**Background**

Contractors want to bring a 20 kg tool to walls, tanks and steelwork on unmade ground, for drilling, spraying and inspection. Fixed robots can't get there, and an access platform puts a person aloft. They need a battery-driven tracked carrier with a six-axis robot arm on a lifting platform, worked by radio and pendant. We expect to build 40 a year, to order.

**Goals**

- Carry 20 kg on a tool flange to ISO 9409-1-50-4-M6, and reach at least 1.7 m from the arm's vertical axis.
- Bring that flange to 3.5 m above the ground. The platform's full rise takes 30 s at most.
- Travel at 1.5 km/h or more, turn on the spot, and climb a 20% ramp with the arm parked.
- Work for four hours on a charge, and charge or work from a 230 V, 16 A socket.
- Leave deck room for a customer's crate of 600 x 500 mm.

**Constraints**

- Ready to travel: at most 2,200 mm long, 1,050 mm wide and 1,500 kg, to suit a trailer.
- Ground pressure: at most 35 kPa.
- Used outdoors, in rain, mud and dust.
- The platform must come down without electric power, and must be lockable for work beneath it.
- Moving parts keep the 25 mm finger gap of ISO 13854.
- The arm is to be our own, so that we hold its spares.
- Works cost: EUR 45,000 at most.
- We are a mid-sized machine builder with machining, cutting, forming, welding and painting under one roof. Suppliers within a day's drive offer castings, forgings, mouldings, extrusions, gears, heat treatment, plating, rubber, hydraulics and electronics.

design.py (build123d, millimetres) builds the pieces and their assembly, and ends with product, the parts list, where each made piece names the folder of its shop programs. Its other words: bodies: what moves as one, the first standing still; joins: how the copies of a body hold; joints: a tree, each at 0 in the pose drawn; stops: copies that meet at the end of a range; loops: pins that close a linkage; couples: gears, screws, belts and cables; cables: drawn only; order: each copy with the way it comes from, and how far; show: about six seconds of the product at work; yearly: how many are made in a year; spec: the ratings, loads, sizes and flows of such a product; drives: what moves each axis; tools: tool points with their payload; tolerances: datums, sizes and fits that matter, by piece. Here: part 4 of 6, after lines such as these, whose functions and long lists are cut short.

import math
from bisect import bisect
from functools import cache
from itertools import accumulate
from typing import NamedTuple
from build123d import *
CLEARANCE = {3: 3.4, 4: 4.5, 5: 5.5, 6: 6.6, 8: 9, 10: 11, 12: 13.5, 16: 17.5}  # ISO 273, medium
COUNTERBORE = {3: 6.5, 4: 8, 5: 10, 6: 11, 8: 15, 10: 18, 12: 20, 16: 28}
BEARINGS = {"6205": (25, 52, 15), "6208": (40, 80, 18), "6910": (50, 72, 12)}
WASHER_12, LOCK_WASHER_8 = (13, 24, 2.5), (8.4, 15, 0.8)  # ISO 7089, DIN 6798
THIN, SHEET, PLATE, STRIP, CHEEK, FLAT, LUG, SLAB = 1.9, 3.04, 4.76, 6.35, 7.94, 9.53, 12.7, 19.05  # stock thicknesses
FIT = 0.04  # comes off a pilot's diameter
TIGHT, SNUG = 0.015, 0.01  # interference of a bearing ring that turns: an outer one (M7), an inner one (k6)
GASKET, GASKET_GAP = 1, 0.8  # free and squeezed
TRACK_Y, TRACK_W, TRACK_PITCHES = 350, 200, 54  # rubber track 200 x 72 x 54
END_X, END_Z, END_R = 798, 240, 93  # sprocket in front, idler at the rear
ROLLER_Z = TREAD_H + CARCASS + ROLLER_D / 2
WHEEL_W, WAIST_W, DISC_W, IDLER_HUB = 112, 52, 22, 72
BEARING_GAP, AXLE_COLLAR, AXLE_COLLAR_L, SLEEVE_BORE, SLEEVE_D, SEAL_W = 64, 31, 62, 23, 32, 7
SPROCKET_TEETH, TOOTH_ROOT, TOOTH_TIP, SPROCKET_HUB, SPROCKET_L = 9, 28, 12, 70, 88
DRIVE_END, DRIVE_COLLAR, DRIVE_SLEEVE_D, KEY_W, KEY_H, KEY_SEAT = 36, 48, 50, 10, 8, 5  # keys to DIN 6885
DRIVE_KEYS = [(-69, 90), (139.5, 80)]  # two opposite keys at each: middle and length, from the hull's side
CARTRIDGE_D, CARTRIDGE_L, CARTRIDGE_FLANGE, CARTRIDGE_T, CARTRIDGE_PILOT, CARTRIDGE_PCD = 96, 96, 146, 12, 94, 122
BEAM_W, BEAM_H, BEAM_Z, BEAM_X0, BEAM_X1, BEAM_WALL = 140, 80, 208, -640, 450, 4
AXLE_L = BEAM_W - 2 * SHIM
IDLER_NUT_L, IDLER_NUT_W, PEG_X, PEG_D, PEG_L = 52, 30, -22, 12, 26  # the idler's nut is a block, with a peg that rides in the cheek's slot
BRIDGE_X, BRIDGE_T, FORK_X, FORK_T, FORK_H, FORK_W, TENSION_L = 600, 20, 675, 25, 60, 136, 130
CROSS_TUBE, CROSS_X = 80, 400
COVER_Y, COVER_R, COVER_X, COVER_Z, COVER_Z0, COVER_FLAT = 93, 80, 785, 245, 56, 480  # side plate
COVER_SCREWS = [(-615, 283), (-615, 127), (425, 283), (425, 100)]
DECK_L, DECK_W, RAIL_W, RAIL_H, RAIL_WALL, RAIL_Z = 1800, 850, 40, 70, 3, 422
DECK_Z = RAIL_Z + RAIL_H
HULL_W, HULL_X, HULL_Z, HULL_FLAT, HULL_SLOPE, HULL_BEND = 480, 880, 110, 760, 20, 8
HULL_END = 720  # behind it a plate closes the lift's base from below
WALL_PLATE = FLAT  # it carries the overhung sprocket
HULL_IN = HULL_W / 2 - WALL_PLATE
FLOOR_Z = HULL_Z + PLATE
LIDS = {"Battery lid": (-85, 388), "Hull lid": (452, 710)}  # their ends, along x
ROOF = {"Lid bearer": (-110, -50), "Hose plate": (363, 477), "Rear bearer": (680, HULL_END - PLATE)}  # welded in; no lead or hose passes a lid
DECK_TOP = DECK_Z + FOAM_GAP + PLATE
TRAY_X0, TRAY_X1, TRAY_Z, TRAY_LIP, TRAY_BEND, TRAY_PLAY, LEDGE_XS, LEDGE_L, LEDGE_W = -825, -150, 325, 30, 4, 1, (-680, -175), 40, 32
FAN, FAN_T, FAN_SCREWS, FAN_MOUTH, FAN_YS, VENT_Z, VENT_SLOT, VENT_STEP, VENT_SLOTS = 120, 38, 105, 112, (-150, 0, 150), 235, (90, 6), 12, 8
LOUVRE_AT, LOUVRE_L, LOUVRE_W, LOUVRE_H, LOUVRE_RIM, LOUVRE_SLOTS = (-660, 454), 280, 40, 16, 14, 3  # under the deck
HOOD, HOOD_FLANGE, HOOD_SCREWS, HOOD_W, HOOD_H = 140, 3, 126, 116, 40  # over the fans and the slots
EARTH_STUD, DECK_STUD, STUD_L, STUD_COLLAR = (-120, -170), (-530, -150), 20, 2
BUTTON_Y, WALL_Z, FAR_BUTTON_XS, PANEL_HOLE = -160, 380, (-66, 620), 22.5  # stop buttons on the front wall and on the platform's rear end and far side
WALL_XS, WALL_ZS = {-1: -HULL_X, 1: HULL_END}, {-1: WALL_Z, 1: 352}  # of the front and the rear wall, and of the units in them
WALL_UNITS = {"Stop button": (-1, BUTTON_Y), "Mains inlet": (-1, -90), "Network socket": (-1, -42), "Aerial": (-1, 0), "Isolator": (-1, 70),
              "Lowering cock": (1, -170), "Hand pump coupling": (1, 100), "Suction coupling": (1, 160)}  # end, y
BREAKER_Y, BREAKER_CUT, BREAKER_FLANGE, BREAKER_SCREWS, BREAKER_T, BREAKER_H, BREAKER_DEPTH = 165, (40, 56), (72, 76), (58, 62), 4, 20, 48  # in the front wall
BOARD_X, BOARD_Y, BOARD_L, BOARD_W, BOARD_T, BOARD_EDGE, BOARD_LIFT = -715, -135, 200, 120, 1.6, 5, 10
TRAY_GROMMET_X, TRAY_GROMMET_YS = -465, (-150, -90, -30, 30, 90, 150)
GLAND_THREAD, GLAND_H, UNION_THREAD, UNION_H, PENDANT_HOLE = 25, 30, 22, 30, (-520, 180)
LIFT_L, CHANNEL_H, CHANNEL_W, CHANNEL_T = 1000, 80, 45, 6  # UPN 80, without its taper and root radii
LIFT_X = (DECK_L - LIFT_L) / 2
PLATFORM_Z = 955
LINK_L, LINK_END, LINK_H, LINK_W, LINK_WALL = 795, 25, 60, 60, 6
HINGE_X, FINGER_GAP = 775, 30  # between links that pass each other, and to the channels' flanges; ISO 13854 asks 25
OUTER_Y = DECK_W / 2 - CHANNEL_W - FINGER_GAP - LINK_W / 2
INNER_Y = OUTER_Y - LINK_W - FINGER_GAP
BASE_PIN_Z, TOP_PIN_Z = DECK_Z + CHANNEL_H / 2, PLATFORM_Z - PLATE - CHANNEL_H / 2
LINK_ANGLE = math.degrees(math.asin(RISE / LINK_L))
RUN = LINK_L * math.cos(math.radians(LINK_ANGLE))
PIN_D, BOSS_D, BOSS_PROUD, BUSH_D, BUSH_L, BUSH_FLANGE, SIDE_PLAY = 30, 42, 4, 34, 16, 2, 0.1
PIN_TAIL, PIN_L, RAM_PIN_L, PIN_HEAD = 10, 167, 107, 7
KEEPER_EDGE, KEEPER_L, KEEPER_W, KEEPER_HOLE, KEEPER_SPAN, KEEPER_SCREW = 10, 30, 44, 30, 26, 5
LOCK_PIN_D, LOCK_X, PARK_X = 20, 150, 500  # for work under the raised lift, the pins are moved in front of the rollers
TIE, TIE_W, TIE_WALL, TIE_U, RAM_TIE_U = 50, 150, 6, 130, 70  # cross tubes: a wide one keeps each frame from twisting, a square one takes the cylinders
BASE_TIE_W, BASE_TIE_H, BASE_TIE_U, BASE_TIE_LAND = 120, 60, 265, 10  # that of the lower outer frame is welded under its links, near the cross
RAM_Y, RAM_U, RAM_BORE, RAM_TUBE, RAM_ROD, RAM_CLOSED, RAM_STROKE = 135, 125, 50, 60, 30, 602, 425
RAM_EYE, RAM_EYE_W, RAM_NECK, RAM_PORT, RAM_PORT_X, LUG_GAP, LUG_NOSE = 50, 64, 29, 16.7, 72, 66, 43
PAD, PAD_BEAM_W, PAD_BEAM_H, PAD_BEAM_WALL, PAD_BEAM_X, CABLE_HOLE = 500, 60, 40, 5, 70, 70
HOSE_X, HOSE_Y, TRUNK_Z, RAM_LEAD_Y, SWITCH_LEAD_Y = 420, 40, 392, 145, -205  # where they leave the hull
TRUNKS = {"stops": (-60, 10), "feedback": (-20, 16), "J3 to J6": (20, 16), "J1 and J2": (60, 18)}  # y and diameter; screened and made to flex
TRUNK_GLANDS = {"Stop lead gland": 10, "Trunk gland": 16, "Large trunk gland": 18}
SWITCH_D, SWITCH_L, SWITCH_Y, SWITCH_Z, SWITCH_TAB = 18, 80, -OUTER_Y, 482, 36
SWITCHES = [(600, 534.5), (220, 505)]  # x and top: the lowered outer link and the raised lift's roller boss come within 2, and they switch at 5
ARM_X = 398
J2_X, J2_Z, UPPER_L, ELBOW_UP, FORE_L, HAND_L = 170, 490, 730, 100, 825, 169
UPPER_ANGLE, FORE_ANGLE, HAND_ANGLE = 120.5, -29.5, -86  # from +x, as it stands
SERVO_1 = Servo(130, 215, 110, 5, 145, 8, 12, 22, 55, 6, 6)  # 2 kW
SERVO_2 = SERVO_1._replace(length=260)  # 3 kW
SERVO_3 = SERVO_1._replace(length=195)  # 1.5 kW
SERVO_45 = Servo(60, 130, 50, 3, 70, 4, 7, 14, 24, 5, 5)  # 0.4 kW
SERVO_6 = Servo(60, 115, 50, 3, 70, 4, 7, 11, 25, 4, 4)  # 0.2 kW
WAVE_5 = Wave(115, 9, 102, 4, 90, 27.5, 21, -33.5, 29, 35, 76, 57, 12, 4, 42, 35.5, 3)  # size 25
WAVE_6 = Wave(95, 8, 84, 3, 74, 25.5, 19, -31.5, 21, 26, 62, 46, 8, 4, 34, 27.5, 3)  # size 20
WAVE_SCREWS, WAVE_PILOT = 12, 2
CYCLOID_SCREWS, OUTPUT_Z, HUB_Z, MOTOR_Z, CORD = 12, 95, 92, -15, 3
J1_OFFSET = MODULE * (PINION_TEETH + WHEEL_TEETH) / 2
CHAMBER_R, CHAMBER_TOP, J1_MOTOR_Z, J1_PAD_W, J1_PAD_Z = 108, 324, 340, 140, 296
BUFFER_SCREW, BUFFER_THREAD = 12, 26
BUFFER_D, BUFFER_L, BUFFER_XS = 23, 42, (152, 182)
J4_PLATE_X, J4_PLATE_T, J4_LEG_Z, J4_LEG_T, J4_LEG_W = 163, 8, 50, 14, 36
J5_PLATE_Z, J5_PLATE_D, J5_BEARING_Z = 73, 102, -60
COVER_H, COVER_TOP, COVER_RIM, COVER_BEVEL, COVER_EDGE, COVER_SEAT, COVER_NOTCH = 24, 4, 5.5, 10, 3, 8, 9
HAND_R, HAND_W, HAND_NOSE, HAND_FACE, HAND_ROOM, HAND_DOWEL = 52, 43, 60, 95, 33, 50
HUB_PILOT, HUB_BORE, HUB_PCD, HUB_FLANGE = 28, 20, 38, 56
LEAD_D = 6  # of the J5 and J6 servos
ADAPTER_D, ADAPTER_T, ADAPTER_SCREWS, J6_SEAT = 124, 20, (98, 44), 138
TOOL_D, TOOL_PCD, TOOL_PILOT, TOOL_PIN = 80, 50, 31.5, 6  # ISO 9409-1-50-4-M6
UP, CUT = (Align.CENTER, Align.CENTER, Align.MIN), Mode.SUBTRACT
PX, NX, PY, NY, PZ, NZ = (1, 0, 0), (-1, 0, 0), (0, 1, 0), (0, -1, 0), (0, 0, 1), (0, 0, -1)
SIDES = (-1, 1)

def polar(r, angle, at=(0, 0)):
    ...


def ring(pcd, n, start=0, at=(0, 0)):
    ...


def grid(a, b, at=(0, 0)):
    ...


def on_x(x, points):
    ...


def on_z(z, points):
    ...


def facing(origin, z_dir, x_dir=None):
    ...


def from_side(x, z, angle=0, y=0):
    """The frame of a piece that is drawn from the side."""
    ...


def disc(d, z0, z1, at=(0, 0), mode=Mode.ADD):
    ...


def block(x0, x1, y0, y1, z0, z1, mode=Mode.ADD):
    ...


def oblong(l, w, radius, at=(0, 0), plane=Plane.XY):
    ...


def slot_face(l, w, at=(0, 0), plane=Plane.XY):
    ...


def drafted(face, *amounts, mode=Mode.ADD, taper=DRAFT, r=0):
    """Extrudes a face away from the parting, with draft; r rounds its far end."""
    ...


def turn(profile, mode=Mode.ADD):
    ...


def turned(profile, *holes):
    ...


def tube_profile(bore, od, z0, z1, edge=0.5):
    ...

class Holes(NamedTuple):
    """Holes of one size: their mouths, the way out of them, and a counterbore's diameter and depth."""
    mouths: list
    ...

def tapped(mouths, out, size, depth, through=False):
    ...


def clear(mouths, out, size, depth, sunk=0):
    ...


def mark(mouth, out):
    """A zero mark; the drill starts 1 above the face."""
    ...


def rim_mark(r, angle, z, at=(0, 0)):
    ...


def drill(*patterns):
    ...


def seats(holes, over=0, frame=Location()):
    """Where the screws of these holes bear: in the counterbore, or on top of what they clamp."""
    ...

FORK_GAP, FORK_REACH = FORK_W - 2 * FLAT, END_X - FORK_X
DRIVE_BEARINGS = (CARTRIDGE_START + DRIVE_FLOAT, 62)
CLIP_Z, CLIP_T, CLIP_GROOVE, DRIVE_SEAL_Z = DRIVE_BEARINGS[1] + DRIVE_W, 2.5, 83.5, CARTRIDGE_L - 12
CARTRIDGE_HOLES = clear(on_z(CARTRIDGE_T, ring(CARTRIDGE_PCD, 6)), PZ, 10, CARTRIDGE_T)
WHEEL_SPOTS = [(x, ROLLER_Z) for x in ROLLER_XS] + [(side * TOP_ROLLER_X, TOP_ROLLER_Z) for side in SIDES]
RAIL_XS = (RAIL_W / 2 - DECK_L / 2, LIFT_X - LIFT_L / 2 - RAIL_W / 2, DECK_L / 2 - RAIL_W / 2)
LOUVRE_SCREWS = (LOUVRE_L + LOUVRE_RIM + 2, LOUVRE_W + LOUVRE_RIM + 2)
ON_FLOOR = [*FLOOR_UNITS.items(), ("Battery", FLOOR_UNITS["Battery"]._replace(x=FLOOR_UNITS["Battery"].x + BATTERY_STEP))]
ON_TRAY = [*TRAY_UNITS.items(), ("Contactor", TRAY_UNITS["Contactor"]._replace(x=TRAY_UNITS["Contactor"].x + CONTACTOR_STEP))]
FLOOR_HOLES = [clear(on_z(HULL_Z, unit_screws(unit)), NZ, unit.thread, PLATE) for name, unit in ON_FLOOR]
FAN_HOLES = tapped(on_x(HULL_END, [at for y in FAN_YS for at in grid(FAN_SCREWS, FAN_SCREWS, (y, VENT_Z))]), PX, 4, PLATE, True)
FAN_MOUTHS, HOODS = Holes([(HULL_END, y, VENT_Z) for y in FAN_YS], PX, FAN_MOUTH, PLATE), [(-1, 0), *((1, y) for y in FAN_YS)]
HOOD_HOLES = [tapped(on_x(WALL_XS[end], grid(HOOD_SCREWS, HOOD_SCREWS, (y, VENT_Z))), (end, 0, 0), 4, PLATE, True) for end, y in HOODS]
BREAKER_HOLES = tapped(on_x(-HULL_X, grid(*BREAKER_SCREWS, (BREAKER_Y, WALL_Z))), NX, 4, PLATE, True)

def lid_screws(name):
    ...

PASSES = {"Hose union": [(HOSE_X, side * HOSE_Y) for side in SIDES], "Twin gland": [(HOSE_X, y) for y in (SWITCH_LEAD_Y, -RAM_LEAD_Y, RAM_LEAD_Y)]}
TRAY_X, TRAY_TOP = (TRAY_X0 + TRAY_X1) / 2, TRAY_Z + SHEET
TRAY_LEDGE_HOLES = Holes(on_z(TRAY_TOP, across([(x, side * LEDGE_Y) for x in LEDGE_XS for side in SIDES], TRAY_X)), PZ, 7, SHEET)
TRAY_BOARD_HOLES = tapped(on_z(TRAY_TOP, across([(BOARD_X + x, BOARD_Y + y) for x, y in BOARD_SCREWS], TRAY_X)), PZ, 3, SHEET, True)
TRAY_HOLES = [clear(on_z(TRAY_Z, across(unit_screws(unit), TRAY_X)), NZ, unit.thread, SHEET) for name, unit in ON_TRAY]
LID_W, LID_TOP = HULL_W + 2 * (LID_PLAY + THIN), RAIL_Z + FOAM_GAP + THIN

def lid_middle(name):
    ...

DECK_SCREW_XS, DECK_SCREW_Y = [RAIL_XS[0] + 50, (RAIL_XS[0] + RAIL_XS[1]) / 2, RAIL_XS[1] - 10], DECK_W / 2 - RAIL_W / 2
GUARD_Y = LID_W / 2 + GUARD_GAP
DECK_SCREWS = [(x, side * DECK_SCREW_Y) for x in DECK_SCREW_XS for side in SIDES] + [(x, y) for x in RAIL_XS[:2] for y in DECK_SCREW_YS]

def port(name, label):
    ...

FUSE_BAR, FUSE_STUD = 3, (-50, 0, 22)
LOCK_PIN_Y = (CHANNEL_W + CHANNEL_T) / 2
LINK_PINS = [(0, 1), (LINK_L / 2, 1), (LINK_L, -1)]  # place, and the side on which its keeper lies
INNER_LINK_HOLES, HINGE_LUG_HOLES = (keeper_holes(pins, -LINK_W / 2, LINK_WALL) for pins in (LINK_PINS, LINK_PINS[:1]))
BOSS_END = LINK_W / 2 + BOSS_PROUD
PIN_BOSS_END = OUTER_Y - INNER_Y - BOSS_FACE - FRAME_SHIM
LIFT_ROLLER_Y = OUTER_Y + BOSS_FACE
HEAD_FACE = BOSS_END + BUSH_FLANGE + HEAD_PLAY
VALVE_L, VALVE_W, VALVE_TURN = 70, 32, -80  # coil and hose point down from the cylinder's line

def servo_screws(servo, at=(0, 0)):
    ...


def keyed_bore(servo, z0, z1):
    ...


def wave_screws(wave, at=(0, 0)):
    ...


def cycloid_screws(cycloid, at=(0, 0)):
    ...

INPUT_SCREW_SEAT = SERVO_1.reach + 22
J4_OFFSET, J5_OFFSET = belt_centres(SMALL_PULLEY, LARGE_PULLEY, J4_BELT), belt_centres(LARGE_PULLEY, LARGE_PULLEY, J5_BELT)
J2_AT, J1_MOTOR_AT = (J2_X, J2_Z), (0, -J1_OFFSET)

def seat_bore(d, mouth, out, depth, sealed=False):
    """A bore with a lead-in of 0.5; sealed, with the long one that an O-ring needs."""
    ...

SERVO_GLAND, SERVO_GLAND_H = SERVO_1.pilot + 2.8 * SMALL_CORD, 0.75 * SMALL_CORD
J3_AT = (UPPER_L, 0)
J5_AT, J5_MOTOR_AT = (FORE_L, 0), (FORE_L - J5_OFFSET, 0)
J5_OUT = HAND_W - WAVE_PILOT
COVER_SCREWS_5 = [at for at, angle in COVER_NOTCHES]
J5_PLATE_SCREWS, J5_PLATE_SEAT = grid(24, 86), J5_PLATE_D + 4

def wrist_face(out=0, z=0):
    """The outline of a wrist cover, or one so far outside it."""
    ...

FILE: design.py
@cache
def make_wrist_gasket():
    with BuildPart() as gasket:
        extrude(wrist_face(), amount=GASKET)
        with BuildPart(mode=CUT):
            extrude(wrist_face(-COVER_RIM), amount=GASKET)
            for at in COVER_SCREWS_5:
                disc(COVER_NOTCH + 4, 0, GASKET, at, CUT)
        drill(clear(on_z(GASKET, COVER_SCREWS_5), PZ, 4, GASKET))
    return gasket.part


J5_PLATE = tube_profile(SERVO_45.pilot, J5_PLATE_D, 0, 6)
J5_PLATE_HOLES = tapped(on_z(6, servo_screws(SERVO_45)), PZ, 4, 6, True)
J5_SLOT = (CLEARANCE[5] + 3, CLEARANCE[5])  # the plate slides to tension the belt


@cache
def make_j5_plate():
    with BuildPart() as plate:
        turn(J5_PLATE)
        for at in J5_PLATE_SCREWS:
            extrude(slot_face(*J5_SLOT, at), amount=6, mode=CUT)
        drill(J5_PLATE_HOLES)
    return plate.part


J5_OUTPUT_SCREWS = ring(WAVE_5.out_pcd, WAVE_5.out_n, 15)
HAND_SEAT = J5_OUT - 6
WRIST_BODY_HOLES = {
    "J5 output": clear(on_z(-HAND_W, J5_OUTPUT_SCREWS), NZ, 4, HAND_W + J5_OUT, HAND_W + HAND_SEAT),
    "hub": tapped(on_z(-HAND_W, ring(HUB_PCD, 4)), NZ, 4, HAND_W - HAND_ROOM, True),
    "adapter": tapped(on_x(HAND_FACE, grid(*ADAPTER_SCREWS)), PX, 6, 13),
    "dowels": Holes(on_x(HAND_FACE, [(side * HAND_DOWEL, 0) for side in SIDES]), PX, 5, 8, "reamed")}
WRIST_BODY_MARK = mark((HAND_FACE - 15, 0, HAND_W), PZ)
WRIST_PLUG = (COUNTERBORE[4] + 0.2, 6)  # closes the driver's way to each output screw


def hand_face(r, nose, front):
    with BuildSketch() as sketch:
        with BuildLine():
            ThreePointArc((0, r), (-r, 0), (0, -r))
            Polyline((0, -r), (front - 22, -nose), (front, -nose), (front, nose), (front - 22, nose), (0, r))
        make_face()
    return sketch.sketch.face()


@cache
def wrist_body_room():
    with BuildPart() as room:
        extrude(hand_face(HAND_R - 8, HAND_NOSE - 9, HAND_FACE - 20), amount=HAND_ROOM, both=True)
        fillet(room.edges().filter_by(Plane.XY), 3)
        extrude(oblong(2 * HAND_ROOM + 4, 2 * HAND_ROOM, 6, plane=Plane.YZ), amount=HAND_FACE + 1)
    return room.part


def wrist_body_skin(half=HAND_W):
    with BuildPart() as body:
        drafted(hand_face(HAND_R, HAND_NOSE + 1, HAND_FACE + 3), half, -half)
    return body.part


@cache
def make_wrist_body():
    with BuildPart() as body:
        add(wrist_body_skin())
        block(HAND_FACE, 2 * HAND_FACE, -99, 99, -99, 99, CUT)
        add(wrist_body_room(), mode=CUT)
        seat_bore(WAVE_5.out_d, (0, 0, HAND_W), PZ, WAVE_PILOT)
        seat_bore(HUB_PILOT, (0, 0, -HAND_W), NZ, HAND_W)
        drill(*WRIST_BODY_HOLES.values(), WRIST_BODY_MARK)
    return body.part


HUB_L, HUB_D = -J5_BEARING_Z - HAND_W, BEARINGS["6910"][0] + SNUG
J5_HUB = [(HUB_BORE / 2, -4, 1), (HUB_PILOT / 2 - FIT / 2, -4, 0.5), (HUB_PILOT / 2 - FIT / 2, 0), (HUB_D / 2, 0, 0.5), (HUB_D / 2, HUB_L), (HUB_FLANGE / 2, HUB_L),
          (HUB_FLANGE / 2, HUB_L + 4, 0.5), (HUB_BORE / 2, HUB_L + 4, 1.5)]
J5_HUB_HOLES = clear(on_z(HUB_L + 4, ring(HUB_PCD, 4)), PZ, 4, HUB_L + 4)

# The pieces round J6 are turned about z, which runs from the wrist's centre to the flange.
ADAPTER_STEP, ADAPTER_FLOOR = HAND_FACE + ADAPTER_T, J6_SEAT - WAVE_6.depth - 1
J6_ADAPTER = [(SERVO_6.pilot / 2, HAND_FACE, 0.5), (ADAPTER_D / 2, HAND_FACE, 3), (ADAPTER_D / 2, ADAPTER_STEP, 2), (WAVE_6.od / 2, ADAPTER_STEP), (WAVE_6.od / 2, J6_SEAT, 0.5),
              (WAVE_6.body / 2, J6_SEAT, 0.5), (WAVE_6.body / 2, ADAPTER_FLOOR), (SERVO_6.pilot / 2, ADAPTER_FLOOR)]
J6_ADAPTER_HOLES = {
    "body": clear(on_z(ADAPTER_STEP, grid(*ADAPTER_SCREWS)), PZ, 6, ADAPTER_T, 6),
    "unit": tapped(on_z(J6_SEAT, wave_screws(WAVE_6)), PZ, 3, 10),
    "servo": tapped(on_z(HAND_FACE, servo_screws(SERVO_6)), NZ, 4, 11),
    "dowels": Holes(on_z(HAND_FACE, [(side * HAND_DOWEL, 0) for side in SIDES]), NZ, 5.03, 9, "reamed")}
J6_IN, J6_OUT = J6_SEAT + WAVE_6.in_z, J6_SEAT + WAVE_6.out_z
J6_COUPLING = [(SERVO_6.shaft / 2 + 0.01, J6_IN - 4, 0.3), (WAVE_6.in_d / 2 + 1, J6_IN - 4), (WAVE_6.in_d / 2 + 1, J6_IN), (WAVE_6.bore / 2 - FIT / 2, J6_IN),
               (WAVE_6.bore / 2 - FIT / 2, J6_IN + 14, 0.5), (SERVO_6.shaft / 2 + 0.01, J6_IN + 14, 0.3)]
J6_COUPLING_HOLES = clear(on_z(J6_IN - 4, ring(WAVE_6.in_pcd, 6)), NZ, 3, 4)
TOOL_FLANGE = [(0, J6_OUT), (WAVE_6.out_d / 2, J6_OUT), (WAVE_6.out_d / 2, J6_OUT - WAVE_PILOT, 0.5), (TOOL_D / 2, J6_OUT - WAVE_PILOT, 0.5), (TOOL_D / 2, HAND_L, 1),
               (TOOL_PILOT / 2, HAND_L, 0.5), (TOOL_PILOT / 2, HAND_L - 6), (0, HAND_L - 6)]
TOOL_FLANGE_HOLES = [clear(on_z(HAND_L, ring(WAVE_6.out_pcd, WAVE_6.out_n, 22.5)), PZ, 4, HAND_L - J6_OUT, 6), tapped(on_z(HAND_L, ring(TOOL_PCD, 4, 45)), PZ, 6, HAND_L - J6_OUT, True),
                     Holes(on_z(HAND_L, [(TOOL_PCD / 2, 0)]), PZ, TOOL_PIN, 7, "reamed")]
J6_ADAPTER_MARK, TOOL_FLANGE_MARK = rim_mark(WAVE_6.od / 2, 0, J6_SEAT - 4), rim_mark(TOOL_D / 2, 0, J6_OUT + 3)


@cache
def make_j5_hub():
    return turned(J5_HUB, J5_HUB_HOLES)


@cache
def make_hub_grommet():
    """It holds the J6 lead in the hub, so that the servo's terminals take no pull"""
    return turned([(LEAD_D / 2, -10), (HUB_BORE / 2, -10, 1), (HUB_BORE / 2, 0), (HUB_BORE / 2 + 3, 0), (HUB_BORE / 2 + 3, 1.5), (LEAD_D / 2, 1.5, 1)])


@cache
def make_j6_adapter():
    return turned(J6_ADAPTER, *J6_ADAPTER_HOLES.values(), J6_ADAPTER_MARK)


@cache
def make_j6_coupling():
    with BuildPart() as coupling:
        turn(J6_COUPLING)
        keyed_bore(SERVO_6, J6_IN - 4, J6_IN + 14)
        drill(J6_COUPLING_HOLES)
    return coupling.part


@cache
def make_tool_flange():
    return turned(TOOL_FLANGE, *TOOL_FLANGE_HOLES, TOOL_FLANGE_MARK)


# ================================================================ where each copy stands, in the order of assembly
AT, BODIES, SCREWS, JOINS, JOINTS, COUPLES, DRIVES, LOOPS = {}, {"frame": []}, {}, [], [], [], [], []
OVER = Rot(180, 0, 0)


def way_of(frame, way=PZ):
    return [round(v, 6) for v in (frame * Pos(*way)).position - frame.position]


def spot(frame, point=(0, 0, 0)):
    return [round(v, 3) for v in (frame * Pos(*point)).position]


def copies(name, body, *places):
    first = len(AT.setdefault(name, []))
    AT[name] += places
    names = [f"{name}-{first + k + 1}" for k in range(len(places))]
    BODIES.setdefault(body, []).extend(names)
    return names


def put(steps, names, way=None, travel=None, path=None, dip=0, **more):
    """With dip, the piece is first raised by so much, into the platform's frame."""
    if path or dip:
        more["path"] = path or [[v * travel for v in way], [0, 0, -dip]]
    elif way:
        more.update({"from": list(way), "travel": travel})
    steps.append({"put": list(names), **more})


def fit(steps, name, body, place, way=PZ, travel=None, held=(), join="weld", dip=0):
    """One copy, which comes along way, in its own coordinates; the first of a group needs no travel."""
    copy, = copies(name, body, place)
    put(steps, [copy], way_of(place, way) if travel else None, travel, dip=dip)
    JOINS.extend([copy, other, join] for other in held)
    return copy


def screw_in(steps, name, body, places, size, length, standard="ISO4762", dip=0, path=None):
    SCREWS[name] = (standard, size, length)
    names = copies(name, body, *places)
    for way in dict.fromkeys(tuple(way_of(p)) for p in places):
        put(steps, [n for n, p in zip(names, places) if tuple(way_of(p)) == way], way, length + 4, path, dip)
    return names


def bring(steps, name, group, way=None, travel=None, **more):
    steps.append({"group": name, "steps": group})
    put(steps, ["@" + name], way, travel, **more)


def hinge(name, on, moves, frame, span=None, way=PZ):
    JOINTS.append({"name": name, "type": "hinge", "on": on, "moves": moves, "at": spot(frame), "axis": way_of(frame, way), **({"range": list(span)} if span else {})})


def bearing(steps, name, outer_body, inner_body, place, way, travel, seat=None, shaft=None):
    """The ring that turns is pressed into its seat or onto its shaft; the other one slides."""
    outer, = copies(name + " outer ring", outer_body, place)
    inner, = copies(name + " inner ring", inner_body, place)
    put(steps, [outer, inner], way_of(place, way), travel)
    JOINS.append([outer, seat, "press"] if seat else [inner, shaft, "press"])


def outboard(side, x, y, z, x_dir=PX):
    """A frame whose z points away from the middle of the carrier."""
    return facing((x, side * y, z), (0, side, 0), x_dir)


def plate_at(side, y, thickness):
    """The frame of a plate that is drawn from the side, with its inner face y from the middle."""
    return from_side(0, 0, y=side * y + thickness * (side > 0))


def weld_frame(steps, body, z, lug_y, far="Side channel"):
    """Four mitred channels, open inward. The rear one first gets its lugs, with a mandrel through both bosses."""
    near = fit(steps, "Side channel", body, facing((LIFT_X, -DECK_W / 2, z), PX, NZ))
    ends, beam = [fit(steps, "End channel", body, facing((LIFT_X - LIFT_L / 2, 0, z), PY, PZ), NY, 100, [near])], []
    ends.append(fit(beam, "Rear channel", body, facing((LIFT_X + LIFT_L / 2, 0, z), PY, NZ), held=[near]))
    bosses = hinge_lugs(beam, body, z, lug_y, ends[1], body == "platform")
    bring(steps, f"{body} hinge beam", beam, PX, 160)
    return [near, fit(steps, far, body, facing((LIFT_X, DECK_W / 2, z), PX, PZ), NY, 100, ends)], ends, bosses


def bushed_boss(steps, body, place, link_copy, longer=0):
    return fit(steps, "Roller boss" if longer else "Bush boss", body, place, PZ, 60, [link_copy]), place, longer


def bond_bushes(steps, body, bosses):
    """They are set in the degreased bores with a high-strength retaining compound for gaps to 0.25, and it cures with one ground mandrel through all four of an axis."""
    for boss, place, longer in bosses:
        for end in (place * Pos(0, 0, longer), place * OVER):
            fit(steps, "Pivot bush", body, end * Pos(0, 0, BOSS_END), PZ, BUSH_L, [boss], "glue")
            if body == "platform":  # round the lug's end, from below
                out = way_of(end)[1]
                steps[-1] = {"put": steps[-1]["put"], "path": [[0, out * BUSH_L, 0], [-70, 0, 0], [0, -out * 40, 0], [0, 0, -CHANNEL_H]]}


def pin_in(steps, body, place, dip=0, ram=False):
    """A pin with its shim and its keeper; z = 0 of place is the face that the keeper lies on."""
    aside = PY if (way_of(place, PY)[2] > 0) != bool(dip) else NY
    if not ram:
        fit(steps, "Pivot shim", body, place * Pos(0, 0, LINK_W / 2 + PIN_BOSS_END), aside, 85)
    pin, = copies("Cylinder pin" if ram else "Pivot pin", body, place)
    travel = (RAM_PIN_L if ram else PIN_L) + 2
    over_valves = [[0, 0, 90], [250, 0, 0], [0, 0, 400]] if ram and body == "lower inner" else None
    put(steps, [pin], way_of(place, NZ), travel, over_valves and [[travel * v for v in way_of(place, NZ)], *over_valves], dip)
    fit(steps, "Keeper", body, place * Pos(0, 0, -PLATE), aside, 85)
    screw_in(steps, "Keeper screw, thread lock", body, seats(HINGE_LUG_HOLES, PLATE, place * Pos(0, 0, LINK_W / 2)), KEEPER_SCREW, 10, dip=dip,
             path=over_valves and [[20 * v for v in way_of(place, NZ)], *over_valves])
    return pin


def weld_chassis(steps):
    floor = fit(steps, "Hull floor", "frame", Location())
    walls = [fit(steps, "Hull side", "frame", plate_at(side, HULL_IN, WALL_PLATE), (0, 0, -side), 60, [floor]) for side in SIDES]
    tubes = [fit(steps, "Hull tube", "frame", from_side(end * CROSS_X, BEAM_Z), PZ, 600, walls) for end in SIDES]
    for side in SIDES:
        inner = fit(steps, "Track cheek", "frame", plate_at(side, TRACK_Y - BEAM_W / 2 - CHEEK, CHEEK), (0, 0, -side), 60, tubes)
        beam = fit(steps, "Track beam", "frame", facing(((BEAM_X0 + BEAM_X1) / 2, side * TRACK_Y, BEAM_Z), PX, PZ), PX, 200, [inner])
        bridge = fit(steps, "Tension bridge", "frame", from_side(BRIDGE_X, END_Z, y=side * TRACK_Y), PY, 200, [inner])
        fit(steps, "Track cheek", "frame", plate_at(side, TRACK_Y + BEAM_W / 2, CHEEK), (0, 0, -side), 60, [beam, bridge])
    for side, wall in zip(SIDES, walls):
        for x in LEDGE_XS:
            fit(steps, "Tray ledge", "frame", Pos(x, side * HULL_IN, TRAY_Z - LUG) * Rot(0, 0, 90 + 90 * side), PZ, 200, [wall])
    fit(steps, "Earth stud", "frame", Pos(*EARTH_STUD, FLOOR_Z), PZ, 400, [floor])
    roof = [fit(steps, name, "frame", Pos(0, 0, RAIL_Z - STRIP), PZ, 30, walls + [floor] * (name == "Rear bearer")) for name in ROOF]
    guard = fit(steps, "Rear guard", "frame", Pos(0, 0, RAIL_Z - SHEET), PZ, 100, [floor, *walls])
    z = RAIL_Z + RAIL_H / 2
    rails = [fit(steps, "End rail", "frame", facing((x, 0, z), (0, -end, 0), (end, 0, 0)), PY, 100, walls + [floor if end < 0 else guard]) for x, end in zip(RAIL_XS[::2], SIDES)]
    rails.append(fit(steps, "Mid rail", "frame", facing((RAIL_XS[1], 0, z), NY, PX), PY, 100, walls + roof[:1]))
    sides = [fit(steps, "Deck rail", "frame", facing((0, side * DECK_SCREW_Y, z), PX, (0, side, 0)), PX, 100, rails) for side in SIDES]
    for x, top in SWITCHES:
        fit(steps, "Switch bracket", "frame", Pos(x, SWITCH_Y, SWITCH_Z), PY, 30, sides[:1])
    for side, rail in zip(SIDES, sides):
        fit(steps, "Side guard", "frame", Pos((RAIL_XS[1] + RAIL_XS[2]) / 2, side * (GUARD_Y + DECK_SCREW_Y) / 2, RAIL_Z - SHEET), NZ, 60, [rail, *rails[1:]])
    base = []
    channels, ends, bosses = weld_frame(base, "frame", BASE_PIN_Z, INNER_Y)
    bring(steps, "lift base", base, PZ, 100)
    for side, lug in zip(SIDES, ("Hinge lug-1", "Hinge lug-2")):
        fit(steps, "Hinge gusset", "frame", plate_at(side, INNER_Y - FLAT / 2, FLAT), NX, 120, [lug, rails[1]])
    JOINS.extend([[channels[0], sides[0], "weld"], [channels[1], sides[1], "weld"], [ends[1], rails[1], "weld"]])
    return channels


def hinge_lugs(steps, body, z, y, end_channel, bushed):
    bosses = []
    for side in SIDES:
        place, lug = outboard(side, HINGE_X, y, z), []
        tube = fit(lug, "Hinge lug", body, place, held=[end_channel])
        if bushed:
            bosses.append(bushed_boss(lug, body, place, tube))
        else:
            fit(lug, "Pin boss", body, place, PZ, 60, [tube])
        bring(steps, f"{body} hinge lug {side}", lug, NX, 150)
    return bosses


def mount_wheel(steps, kind, label, place, path):
    """A roller or idler with its axle, bearings and seals, and the bolt through it."""
    group = []
    wheel = fit(group, kind, label, place)
    bearing(group, "Wheel bearing", label, "frame", place * OVER * Pos(0, 0, BEARING_GAP / 2), PZ, 60, wheel)
    axle = fit(group, "Axle", "frame", place, PZ, 150)
    bearing(group, "Wheel bearing", label, "frame", place * Pos(0, 0, BEARING_GAP / 2), PZ, 60, wheel)
    for end in (place, place * OVER):
        fit(group, "Wheel seal", label, end * Pos(0, 0, WHEEL_W / 2 - 1) * OVER, NZ, 30, [wheel], "press")
        fit(group, "Seal sleeve", "frame", end, PZ, 30, [axle], "press")
    bring(steps, label, group, path=path)
    for end in (place, place * OVER):
        put(steps, copies("Axle shim", "frame", end * Pos(0, 0, AXLE_L / 2)), path=path)
    outer, inner = (end * Pos(0, 0, BEAM_W / 2 + CHEEK) for end in (place, place * OVER))
    if kind == "Idler":  # its nut can't turn, so the bolt is slackened and tightened from outside alone
        nut = []
        body = fit(nut, "Idler nut", "frame", inner)
        fit(nut, "Idler peg", "frame", inner * Pos(PEG_X, 0, SLAB - PEG_L), NZ, PEG_L, [body], "press")
        bring(steps, f"{label} nut", nut, path=[[v * CHEEK for v in way_of(inner)], *path])
        fit(steps, "Idler washer", "frame", outer, PZ, 20)
        screw_in(steps, "Idler bolt", "frame", [outer * Pos(0, 0, WASHER_12[2])], 12, 180, "ISO4017")
    else:
        screw_in(steps, "Axle bolt", "frame", [outer], 12, 170, "ISO4017")
        fit(steps, "Axle nut", "frame", inner, PZ, 16)
    hinge(label, "frame", label, from_side(place.position.X, place.position.Z, y=place.position.Y), way=NZ)
    return wheel

def mount_track(steps, side, hand):
    rollers = [mount_wheel(steps, "Load roller" if z == ROLLER_Z else "Top roller", f"{hand} roller {k + 1}", outboard(side, x, TRACK_Y, z), [[0, 0, -170]] if z == ROLLER_Z else [[0, 0, 68], [0, side * 200, 0]])
               for k, (x, z) in enumerate(WHEEL_SPOTS)]
    fork, place = [], from_side(FORK_X, END_Z, y=side * TRACK_Y)
    back = fit(fork, "Fork back", "frame", place)
    for half in HALVES:
        fit(fork, "Fork arm", "frame", place * half * Pos(0, 0, FORK_GAP / 2), PZ, 30, [back])
    bring(steps, f"{hand} idler fork", fork, PX, 220)
    idler = mount_wheel(steps, "Idler", f"{hand} idler", outboard(side, END_X, TRACK_Y, END_Z), [[170, 0, 0]])
    tension = []
    screw_in(tension, "Tension screw", "frame", [facing((FORK_X - TENSION_L, side * TRACK_Y, END_Z), NX, PZ)], 20, TENSION_L, "ISO4017")
    fit(tension, "Tension lock nut", "frame", facing((BRIDGE_X, side * TRACK_Y, END_Z), NX, PZ), NZ, 100)
    bring(steps, f"{hand} tensioner", tension, path=[[BRIDGE_X - FORK_X - 3, 0, 0], [0, 0, 110]])

    body, place, unit = f"{hand} sprocket", outboard(side, -END_X, HULL_W / 2, END_Z, PZ), []
    housing, spindle = fit(unit, "Sprocket housing", "frame", place), []
    shaft = fit(spindle, "Drive shaft", body, place)
    bearing(spindle, "Drive bearing", "frame", body, place * Pos(0, 0, DRIVE_BEARINGS[1]), PZ, 130, shaft=shaft)
    bring(unit, f"{hand} shaft and bearing", spindle, way_of(place), 230)
    bearing(unit, "Drive bearing", "frame", body, place * Pos(0, 0, DRIVE_BEARINGS[0]), NZ, 130, shaft=shaft)
    fit(unit, "Circlip", "frame", place * Pos(0, 0, CLIP_Z), PZ, 70)
    fit(unit, "Drive seal", "frame", place * Pos(0, 0, DRIVE_SEAL_Z + 10) * OVER, NZ, 70, [housing], "press")
    fit(unit, "Drive sleeve", body, place, PZ, 110)
    for name, (z, length) in zip(("Gearbox key", "Sprocket key"), DRIVE_KEYS):
        for angle in (0, 180):
            fit(unit, name, body, place * Rot(0, 0, angle) * Pos(DRIVE_END / 2 - KEY_SEAT, 0, z), PX, 20, [shaft], "press")
    bring(steps, f"{hand} drive shaft", unit, (0, side, 0), 200)
    motor = copies("Track gearmotor", "frame", outboard(side, -END_X, HULL_IN, END_Z)) + copies("Track gearmotor output", body, place)
    put(steps, motor, path=[[0, -side * 118, 0], [20, 0, 0], [0, 0, 400]])
    screw_in(steps, "Gearmotor screw", "frame", seats(CARTRIDGE_HOLES, 0, place), 10, 40)
    sprocket = fit(steps, "Sprocket", body, place, PZ, SPROCKET_L + 5, [shaft], "press")
    fit(steps, "End washer", body, place * Pos(0, 0, CARTRIDGE_L + SPROCKET_L), PZ, 20)
    screw_in(steps, "Sprocket bolt, thread lock", body, [place * Pos(0, 0, CARTRIDGE_L + SPROCKET_L + 6)], 12, 25, "ISO4017")
    hinge(f"{hand} track", "frame", body, from_side(-END_X, END_Z, y=side * TRACK_Y), way=NZ)
    DRIVES.append({"joint": f"{hand} track", "by": motor, "rated": 380, "peak": 760, "speed": 300, "brake": True})

    track, = copies("Rubber track", "frame", from_side(0, 0, y=side * TRACK_Y))
    put(steps, [track], in_place="wound")  # endless: it is levered on with the idler slid back
    for label, wheel in [(f"{hand} idler", idler)] + [(f"{hand} roller {k + 1}", roller) for k, roller in enumerate(rollers)]:
        COUPLES.append({"follows": label, "drive": f"{hand} track", "between": [wheel, sprocket], "belt": track})
    for x, z in COVER_SCREWS:
        fit(steps, "Spacer", "frame", outboard(side, x, TRACK_Y + BEAM_W / 2 + CHEEK, z), PZ, 30)
    fit(steps, "Side plate", "frame", plate_at(side, TRACK_Y + COVER_Y, SHEET), (0, 0, -side), 30)
    screw_in(steps, "Side plate screw", "frame", [outboard(side, x, TRACK_Y + COVER_Y + SHEET, z) for x, z in COVER_SCREWS], 8, 30, "ISO7380")


def panel_unit(steps, name, body, place, wall, path=None):
    """A button, knob or socket, and its nut from behind the wall."""
    fit(steps, name, body, place, PZ, 45)
    put(steps, copies("Panel nut", body, place * Pos(0, 0, -wall) * OVER), way_of(place, NZ), 42, path)
    if name == "Stop button":
        put(steps, copies("Stop contacts", body, place), way_of(place, NZ), 10, path)


def earth_nut(steps, stud, path):
    put(steps, copies("Earth washer", "frame", stud * Pos(0, 0, STUD_COLLAR)), path=path)
    put(steps, copies("Earth nut", "frame", stud * Pos(0, 0, STUD_COLLAR + LOCK_WASHER_8[2])), path=path)


def mount_electrics(steps):
    by_hull_lid = [[-132, 0, 0], [0, 0, 450]]
    put(steps, copies("Fan", "frame", *[facing((HULL_END - PLATE, y, VENT_Z), NX, PY) for y in FAN_YS]), path=by_hull_lid)
    screw_in(steps, "Fan screw, thread lock", "frame", [seat * OVER for seat in seats(FAN_HOLES, -PLATE - FAN_T)], 4, 45, path=[[-50, 0, 0], *by_hull_lid])
    for (name, unit), holes in zip(ON_FLOOR, FLOOR_HOLES):
        fit(steps, name, "frame", Pos(unit.x, unit.y, FLOOR_Z), PZ, 500)
        screw_in(steps, "Floor screw, thread lock", "frame", seats(holes), 8, 20)
    terminal = Pos(port("Battery", "+"))
    fit(steps, "Main fuse", "frame", terminal, PZ, 200)
    screw_in(steps, "Terminal screw", "frame", [terminal * Pos(0, 0, FUSE_BAR)], 8, 12)
    earth_nut(steps, AT["Earth stud"][0], [[0, 0, 280], [150, 0, 0], [0, 0, 200]])
    group, turned_tray = [], Pos(TRAY_X, 0, 0) * Rot(0, 0, 90)
    fit(group, "Tray", "frame", turned_tray)
    put(group, copies("Tray grommet", "frame", *[Pos(TRAY_GROMMET_X, y, TRAY_TOP) for y in TRAY_GROMMET_YS]), PZ, 20)
    for (name, unit), holes in zip(ON_TRAY, TRAY_HOLES):
        fit(group, name, "frame", Pos(unit.x, unit.y, TRAY_TOP), PZ, 140)
        screw_in(group, f"Tray screw M{unit.thread}, thread lock", "frame", seats(holes, 0, turned_tray), unit.thread, 2 * unit.thread + 4)
    put(group, copies("Board standoff", "frame", *seats(TRAY_BOARD_HOLES, 0, turned_tray)), PZ, 20)
    fit(group, "Control board", "frame", Pos(BOARD_X, BOARD_Y, TRAY_TOP + BOARD_LIFT), PZ, 120)
    screw_in(group, "Board screw, thread lock", "frame", seats(TRAY_BOARD_HOLES, BOARD_LIFT + BOARD_T, turned_tray), 3, 6)
    bring(steps, "tray", group, PZ, 200)
    screw_in(steps, "Tray ledge screw, thread lock", "frame", seats(TRAY_LEDGE_HOLES, 0, turned_tray), 6, 16)
    for name, (end, y) in WALL_UNITS.items():
        panel_unit(steps, name, "frame", facing((WALL_XS[end], y, WALL_ZS[end]), (end, 0, 0), PY), PLATE, path=[[-150, 0, 0], [0, 0, 200]] if end > 0 else None)
    fit(steps, "Mains breaker", "frame", facing((-HULL_X, BREAKER_Y, WALL_Z), NX, PY), PZ, 60)
    screw_in(steps, "Wall screw, thread lock", "frame", seats(BREAKER_HOLES, BREAKER_T), 4, 10)
    for (end, y), holes in zip(HOODS, HOOD_HOLES):
        fit(steps, "Vent hood", "frame", facing((WALL_XS[end], y, VENT_Z), (end, 0, 0), (0, end, 0)), PZ, 60)
        screw_in(steps, "Hood screw, thread lock", "frame", seats(holes, HOOD_FLANGE), 4, 8)
    for side in SIDES:
        louvre = outboard(side, LOUVRE_AT[0], HULL_W / 2, LOUVRE_AT[1], (-side, 0, 0))
        fit(steps, "Louvre", "frame", louvre, PZ, 60)
        screw_in(steps, "Wall screw, thread lock", "frame", [louvre * Pos(x, y, HOOD_FLANGE) for x, y in grid(*LOUVRE_SCREWS)], 4, 10)
    for name, spots in PASSES.items():
        put(steps, copies(name, "frame", *[Pos(x, y, RAIL_Z) for x, y in spots]), PZ, 200)
    for name, size in TRUNK_GLANDS.items():
        put(steps, copies(name, "frame", *[facing((HULL_END, y, TRUNK_Z), PX, PZ) for y, d in TRUNKS.values() if d == size]), PX, 200)
    for name in LIDS:
        fit(steps, f"{name} seal", "frame", Pos(0, 0, RAIL_Z), PZ, 30, ["Hull side-1", "Hull side-2"], "glue")
        clear_of_base = [[40 if name == "Battery lid" else -40, 12, 0], [0, 0, 200]]
        put(steps, copies(name, "frame", Pos(lid_middle(name), 0, 0) * Rot(0, 0, 90)), path=[[0, 0, 52], *clear_of_base])
        for x, y in lid_screws(name):
            under_channel = x < LIFT_X - LIFT_L / 2 + CHANNEL_W
            screw_in(steps, "Lid screw, thread lock", "frame", [Pos(x, y, LID_TOP)], 6, 10, "ISO7380", path=[[0, 0, 14], *clear_of_base] if under_channel else None)
    for x, top in SWITCHES:
        # The lower nut is held under the bracket first: the side guard leaves no room to bring it on from below
        put(steps, copies("Switch nut", "frame", Pos(x, SWITCH_Y, SWITCH_Z) * OVER), path=[[0, 60, 0], [0, 0, 200]])
        fit(steps, "Limit switch", "frame", Pos(x, SWITCH_Y, top - SWITCH_L), PZ, 70)
        fit(steps, "Switch nut", "frame", Pos(x, SWITCH_Y, SWITCH_Z + PLATE), PZ, SWITCH_L)
    for x, y in DECK_SCREWS:
        rail = {RAIL_XS[0]: "End rail-1", RAIL_XS[1]: "Mid rail-1"}.get(x, f"Deck rail-{1 + (y > 0)}")
        fit(steps, "Rivet nut", "frame", Pos(x, y, DECK_Z), PZ, 15, [rail], "crimp")
    fit(steps, "Deck seal", "frame", Pos(0, 0, DECK_Z), PZ, 100, ["Deck rail-1", "Deck rail-2"], "glue")
    group, under = [], DECK_TOP - PLATE
    deck = fit(group, "Deck plate", "frame", Pos(0, 0, under))
    fit(group, "Earth stud", "frame", Pos(*DECK_STUD, under) * OVER, PZ, 20, [deck])
    earth_nut(group, AT["Earth stud"][1], [[0, 0, -30]])
    fit(group, "Pendant gland", "frame", Pos(*PENDANT_HOLE, DECK_TOP), PZ, 20)
    fit(group, "Gland nut", "frame", Pos(*PENDANT_HOLE, under) * OVER, PZ, 20)
    bring(steps, "deck", group, PZ, 100)
    screw_in(steps, "Deck screw, thread lock", "frame", [Pos(x, y, DECK_TOP) for x, y in DECK_SCREWS], 5, 20, "ISO10642")


ROLLER_X = HINGE_X - RUN
SCISSORS = {"lower outer": from_side(HINGE_X, BASE_PIN_Z, 180 - LINK_ANGLE), "lower inner": from_side(ROLLER_X, BASE_PIN_Z, LINK_ANGLE),
            "upper inner": from_side(HINGE_X, TOP_PIN_Z, 180 + LINK_ANGLE), "upper outer": from_side(ROLLER_X, TOP_PIN_Z, -LINK_ANGLE)}
RAM_FOOT, RAM_HEAD = (Vector(spot(SCISSORS[body], (RAM_U, 0, 0))) for body in ("lower inner", "upper inner"))
RAM_OUT = (RAM_HEAD - RAM_FOOT).length - RAM_CLOSED
RAM = from_side(RAM_FOOT.X, RAM_FOOT.Z, math.degrees(math.atan2((RAM_HEAD - RAM_FOOT).Z, (RAM_HEAD - RAM_FOOT).X)))
HALVES = (Location(), OVER)
OUTER_TIES = {"lower outer": {"Base tie": (BASE_TIE_U, (LINK_H + BASE_TIE_H) / 2)}, "upper outer": {"Outer tie": (TIE_U, 0)}}
VALVES = {hand: RAM * facing((RAM_PORT_X, 0, side * (RAM_TUBE / 2 + 10 - RAM_Y)), (0, 0, side), (*polar(1, VALVE_TURN), 0)) for side, hand in zip(SIDES, ("near", "far"))}
LOWERING_KNOB = facing((DECK_L / 2, BUTTON_Y, BASE_PIN_Z), PX, PY)
PLATFORM_BUTTONS = [facing((DECK_L / 2, BUTTON_Y, TOP_PIN_Z), PX, PY), *(outboard(1, x, DECK_W / 2, TOP_PIN_Z) for x in FAR_BUTTON_XS)]


def weld_scissor(body):
    steps, frame, inner, bosses = [], SCISSORS[body], "inner" in body, []
    y = INNER_Y if inner else OUTER_Y
    ties = []
    for half in HALVES:
        group, place = [], frame * half * Pos(0, 0, y)
        tube = fit(group, "Inner link" if inner else "Outer link", body, place, held=ties)
        for u, way in LINK_PINS:
            rolls = u == 0 and body == "lower inner"
            if inner and not rolls:
                fit(group, "Pin boss", body, place * Pos(u, 0, 0), PZ, 60, [tube])
            else:
                bosses.append(bushed_boss(group, body, place * Pos(u, 0, 0), tube, OUTER_Y - y))
        bring(steps, f"{body} link {len(ties)}", group, way_of(place) if ties else None, 60)
        if not ties:
            kinds = {"Cylinder tie": (RAM_TIE_U, 0), "Inner tie": (LINK_L - TIE_U, 0)} if inner else OUTER_TIES[body]
            ties = [fit(steps, name, body, frame * Pos(*at), NZ, 60, [tube]) for name, at in kinds.items()]
    for half in HALVES if inner else ():
        for z in (RAM_Y - LUG_GAP / 2 - LUG, RAM_Y + LUG_GAP / 2):
            fit(steps, "Cylinder lug", body, frame * half * Pos(RAM_U, 0, z), PX, 60, ties[:1])
    bond_bushes(steps, body, bosses)
    return steps


def lift_rollers(steps, level, on, z):
    for side, hand in zip(SIDES, ("near", "far")):
        body = f"{hand} {level} roller"
        fit(steps, "Lift roller", body, outboard(side, ROLLER_X, LIFT_ROLLER_Y, z), NZ, 60)
        hinge(body, on, body, from_side(ROLLER_X, z, y=side * OUTER_Y))


def spindles(steps, level, y, z, bolt, dip=0):
    for side, hand in zip(SIDES, ("near", "far")):
        body, place = f"{hand} {level} roller", outboard(side, ROLLER_X, y - HEAD_FACE, z)
        fit(steps, f"{level.title()} spindle", body, place, NZ, bolt, dip=dip)
        screw_in(steps, f"{level.title()} spindle bolt", body, [place * Pos(0, 0, -PIN_HEAD) * OVER], 12, bolt, "ISO4017", dip)


def pin_pair(steps, body, u, way, y, dip=0, ram=False):
    for half in HALVES:
        place = SCISSORS[body] * half * Pos(u, 0, y) * Rot(0, 0, 90 - 90 * way)
        pin = pin_in(steps, body, place, dip, ram)
        if u and not ram:  # the pivots that no channel covers
            fit(steps, "Pivot cap", body, place * Pos(0, 0, PIN_L - PIN_TAIL), PZ, 20, [pin], "press")


def mount_lift(steps):
    inside = INNER_Y - LINK_W / 2
    lift_rollers(steps, "base", "lower inner", BASE_PIN_Z)
    bring(steps, "lower outer", weld_scissor("lower outer"), PZ, 300)
    for side in SIDES:
        pin_in(steps, "frame", outboard(side, HINGE_X, inside, BASE_PIN_Z))
    bring(steps, "lower inner", weld_scissor("lower inner"), path=[[0, 0, 80], [-130, 0, 0], [0, 0, 300]])
    spindles(steps, "base", INNER_Y, BASE_PIN_Z, 220)
    pin_pair(steps, "lower inner", *LINK_PINS[1], inside)
    bring(steps, "upper inner", weld_scissor("upper inner"), PZ, 300)
    pin_pair(steps, "upper inner", *LINK_PINS[2], inside)
    bring(steps, "upper outer", weld_scissor("upper outer"), PZ, 300)
    pin_pair(steps, "lower inner", *LINK_PINS[2], inside)
    pin_pair(steps, "upper inner", *LINK_PINS[1], inside)
    for half, hand in zip(HALVES, ("near", "far")):
        place, group = RAM * half * Pos(0, 0, RAM_Y), []
        ram = copies("Cylinder barrel", f"{hand} barrel", place) + copies("Cylinder rod", f"{hand} rod", place * Pos(RAM_OUT, 0, 0))
        put(group, ram)
        fit(group, "Lock valve", f"{hand} barrel", VALVES[hand], PZ, 15)
        bring(steps, f"{hand} cylinder", group, path=[[v * 70 for v in way_of(SCISSORS["lower inner"], PY)], [v * 180 for v in way_of(RAM, PX)], [0, 0, 400]])
        hinge(f"{hand} barrel", "lower inner", f"{hand} barrel", RAM * Pos(0, 0, -place.position.Y), (-1, 42))
        JOINTS.append({"name": "lift" if hand == "near" else "far rod", "type": "slide", "on": f"{hand} barrel", "moves": f"{hand} rod", "at": spot(place), "axis": way_of(RAM, PX), "range": [-RAM_OUT, RAM_STROKE - RAM_OUT]})
        LOOPS.append({"between": [f"{hand} rod", "upper inner"], "at": [RAM_HEAD.X, place.position.Y, RAM_HEAD.Z], "axis": PY})
    for body in ("lower inner", "upper inner"):
        pin_pair(steps, body, RAM_U, 1, RAM_Y - LUG_GAP / 2 - LUG, ram=True)
    panel_unit(steps, "Lowering knob", "frame", LOWERING_KNOB, CHANNEL_T)

    group = []
    channels, ends, bosses = weld_frame(group, "platform", TOP_PIN_Z, OUTER_Y, "Far channel")
    beams = []
    for end in SIDES:
        beams += copies("Pad beam", "platform", from_side(ARM_X + end * PAD_BEAM_X, PLATFORM_Z - PLATE - SLAB - PAD_BEAM_H / 2))
        JOINS.extend([beams[-1], side_channel, "weld"] for side_channel in channels)
    group.insert(-1, {"put": beams, "from": PY, "travel": 100})
    pad = fit(group, "Arm pad", "platform", Pos(ARM_X, 0, PLATFORM_Z - PLATE - SLAB), PZ, 60, beams)
    fit(group, "Platform plate", "platform", Pos(ARM_X, 0, PLATFORM_Z - PLATE), PZ, 60, channels + ends + [pad])
    bond_bushes(group, "platform", bosses)
    for place in PLATFORM_BUTTONS:
        panel_unit(group, "Stop button", "platform", place, CHANNEL_T, [[42 * v for v in way_of(place, NZ)], [math.copysign(40, LIFT_X - place.position.X), 0, 0], [0, 0, -CHANNEL_H]])
    lift_rollers(group, "top", "upper outer", TOP_PIN_Z)
    bring(steps, "platform", group, PZ, 200)
    pin_pair(steps, "upper inner", *LINK_PINS[0], inside, CHANNEL_H)
    spindles(steps, "top", OUTER_Y, TOP_PIN_Z, 130, CHANNEL_H)

    for side in SIDES:
        fit(steps, "Lock pin", "frame", Pos(PARK_X, side * (DECK_W / 2 - LOCK_PIN_Y), DECK_Z + CHANNEL_H), PZ, CHANNEL_H + 5, [f"Side channel-{1 + (side > 0)}"], "rests")

    low, high = -2, 32  # degrees that a link turns from where it stands
    hinge("base hinge", "frame", "lower outer", SCISSORS["lower outer"], (low, high), NZ)
    hinge("lower cross", "lower outer", "lower inner", SCISSORS["lower outer"] * Pos(LINK_L / 2, 0), (2 * low, 2 * high))
    hinge("front knee", "lower outer", "upper inner", SCISSORS["lower outer"] * Pos(LINK_L, 0), (2 * low, 2 * high))
    hinge("rear knee", "lower inner", "upper outer", SCISSORS["lower inner"] * Pos(LINK_L, 0), (2 * low, 2 * high), NZ)
    hinge("platform hinge", "upper inner", "platform", SCISSORS["upper inner"], (low, high), NZ)
    LOOPS.append({"between": ["upper inner", "upper outer"], "at": spot(SCISSORS["upper inner"], (LINK_L / 2, 0, 0)), "axis": PY})
    LOOPS.append({"type": "slot", "between": ["frame", "near base roller"], "at": [ROLLER_X, -DECK_W / 2 + CHANNEL_W / 2, BASE_PIN_Z], "axis": PY, "along": PX})
    LOOPS.append({"type": "slot", "between": ["platform", "near top roller"], "at": [ROLLER_X, -DECK_W / 2 + CHANNEL_W / 2, TOP_PIN_Z], "axis": PY, "along": PX})
    DRIVES.append({"joint": "lift", "by": ["Cylinder barrel-1", "Cylinder rod-1"], "rated": 23500, "peak": 27000, "speed": 20, "brake": True})


FOOT, TURRET = Pos(ARM_X, 0, PLATFORM_Z), from_side(ARM_X, PLATFORM_Z)
SHOULDER = TURRET * Pos(*J2_AT)
UPPER = SHOULDER * Rot(0, 0, UPPER_ANGLE)
ELBOW = UPPER * Pos(*J3_AT) * Rot(0, 0, FORE_ANGLE - UPPER_ANGLE)
FORE = ELBOW * Pos(0, ELBOW_UP)
HAND = FORE * Pos(*J5_AT) * Rot(0, 0, HAND_ANGLE - FORE_ANGLE)
J4, J6 = (frame * facing((0, 0, 0), PX, PY) for frame in (FORE, HAND))
SERVOS = {"J1": (SERVO_1, "turret", TURRET * facing((0, J1_MOTOR_Z, -J1_OFFSET), NY, NX)), "J2": (SERVO_2, "turret", SHOULDER * facing((0, 0, MOTOR_Z), PZ, NY)),
          "J3": (SERVO_3, "elbow", ELBOW * facing((0, 0, MOTOR_Z), PZ, PY)), "J4": (SERVO_45, "elbow", J4 * facing((J4_OFFSET, 0, J4_PLATE_X), PZ, PY)),
          "J5": (SERVO_45, "forearm", FORE * facing((*J5_MOTOR_AT, J5_PLATE_Z), PZ, NX)), "J6": (SERVO_6, "wrist", J6 * facing((0, 0, HAND_FACE), PZ, NY))}


def servo_pair(axis, rated, peak, speed, turn_shaft=0):
    servo, body, place = SERVOS[axis]
    pair = copies(f"{axis} servo", body, place) + copies(f"{axis} servo shaft", f"{axis} rotor", place * Rot(0, 0, turn_shaft))
    hinge(f"{axis} rotor", body, f"{axis} rotor", place)
    DRIVES.append({"joint": axis, "by": pair, "rated": rated, "peak": peak, "speed": speed, "brake": True})
    return pair, place * Rot(0, 0, turn_shaft)


def bolt_servo(steps, axis, length, sealed=False):
    servo, body, place = SERVOS[axis]
    screw_in(steps, f"Servo screw M{servo.screw}x{length}" + ", thread sealant" * sealed, body, [place * facing((x, y, -servo.flange), NZ) for x, y in servo_screws(servo)], servo.screw, length)


def geared_servo(steps, axis, gear_name, rated, peak, speed, turn_shaft=0):
    """A large servo with the gear on its shaft."""
    group = []
    pair, place = servo_pair(axis, rated, peak, speed, turn_shaft)
    put(group, pair)
    fit(group, "Servo O-ring", SERVOS[axis][1], place * Pos(0, 0, SERVO_GLAND_H / 2), PZ, 60)
    gear = fit(group, gear_name, f"{axis} rotor", place, PZ, 60)
    screw_in(group, "Input gear screw", f"{axis} rotor", [place * Pos(0, 0, INPUT_SCREW_SEAT)], 6, 35)
    bring(steps, f"{axis} servo", group, way_of(place, NZ), 130)
    bolt_servo(steps, axis, 25, sealed=True)
    return gear


def belted_servo(steps, axis, length, rated, peak, speed):
    pair, place = servo_pair(axis, rated, peak, speed)
    put(steps, pair, way_of(place, NZ), 40)
    bolt_servo(steps, axis, length)


def motor_pulley(steps, axis):
    place = SERVOS[axis][2]
    pulley = fit(steps, f"{axis} motor pulley", f"{axis} rotor", place, PZ, 30)
    screw_in(steps, "Pulley screw, thread lock", f"{axis} rotor", [place * Pos(0, 0, SERVO_45.reach + 3)], 5, 12)
    return pulley


def wave_unit(axis, housing_body, output_body, input_body, place):
    return copies(f"{axis} reducer", housing_body, place) + copies(f"{axis} reducer output", output_body, place) + copies(f"{axis} reducer input", input_body, place)


def cycloid_unit(steps, axis, cycloid, case_body, case, output, length, but=()):
    group = []
    unit = copies(f"{axis} reducer", case_body, case) + copies(f"{axis} reducer output", "upper arm", output)
    put(group, unit)
    fit(group, f"{axis} O-ring", case_body, case * Pos(0, 0, cycloid.seat - 8), NZ, 30)
    bring(steps, f"{axis} reducer", group, way_of(case), 60)
    screw_in(steps, f"{axis} case screw", case_body, [case * Pos(x, y, cycloid.seat + cycloid.flange) for x, y in cycloid_screws(cycloid) if (x, y) not in but], cycloid.screw, length)
    return unit


def buffers(steps, body, places):
    for place in places:
        fit(steps, "Buffer", body, place, PZ, 50)
    screw_in(steps, "Buffer screw", body, [p * Pos(0, 0, BUFFER_L) for p in places], BUFFER_SCREW, 65)
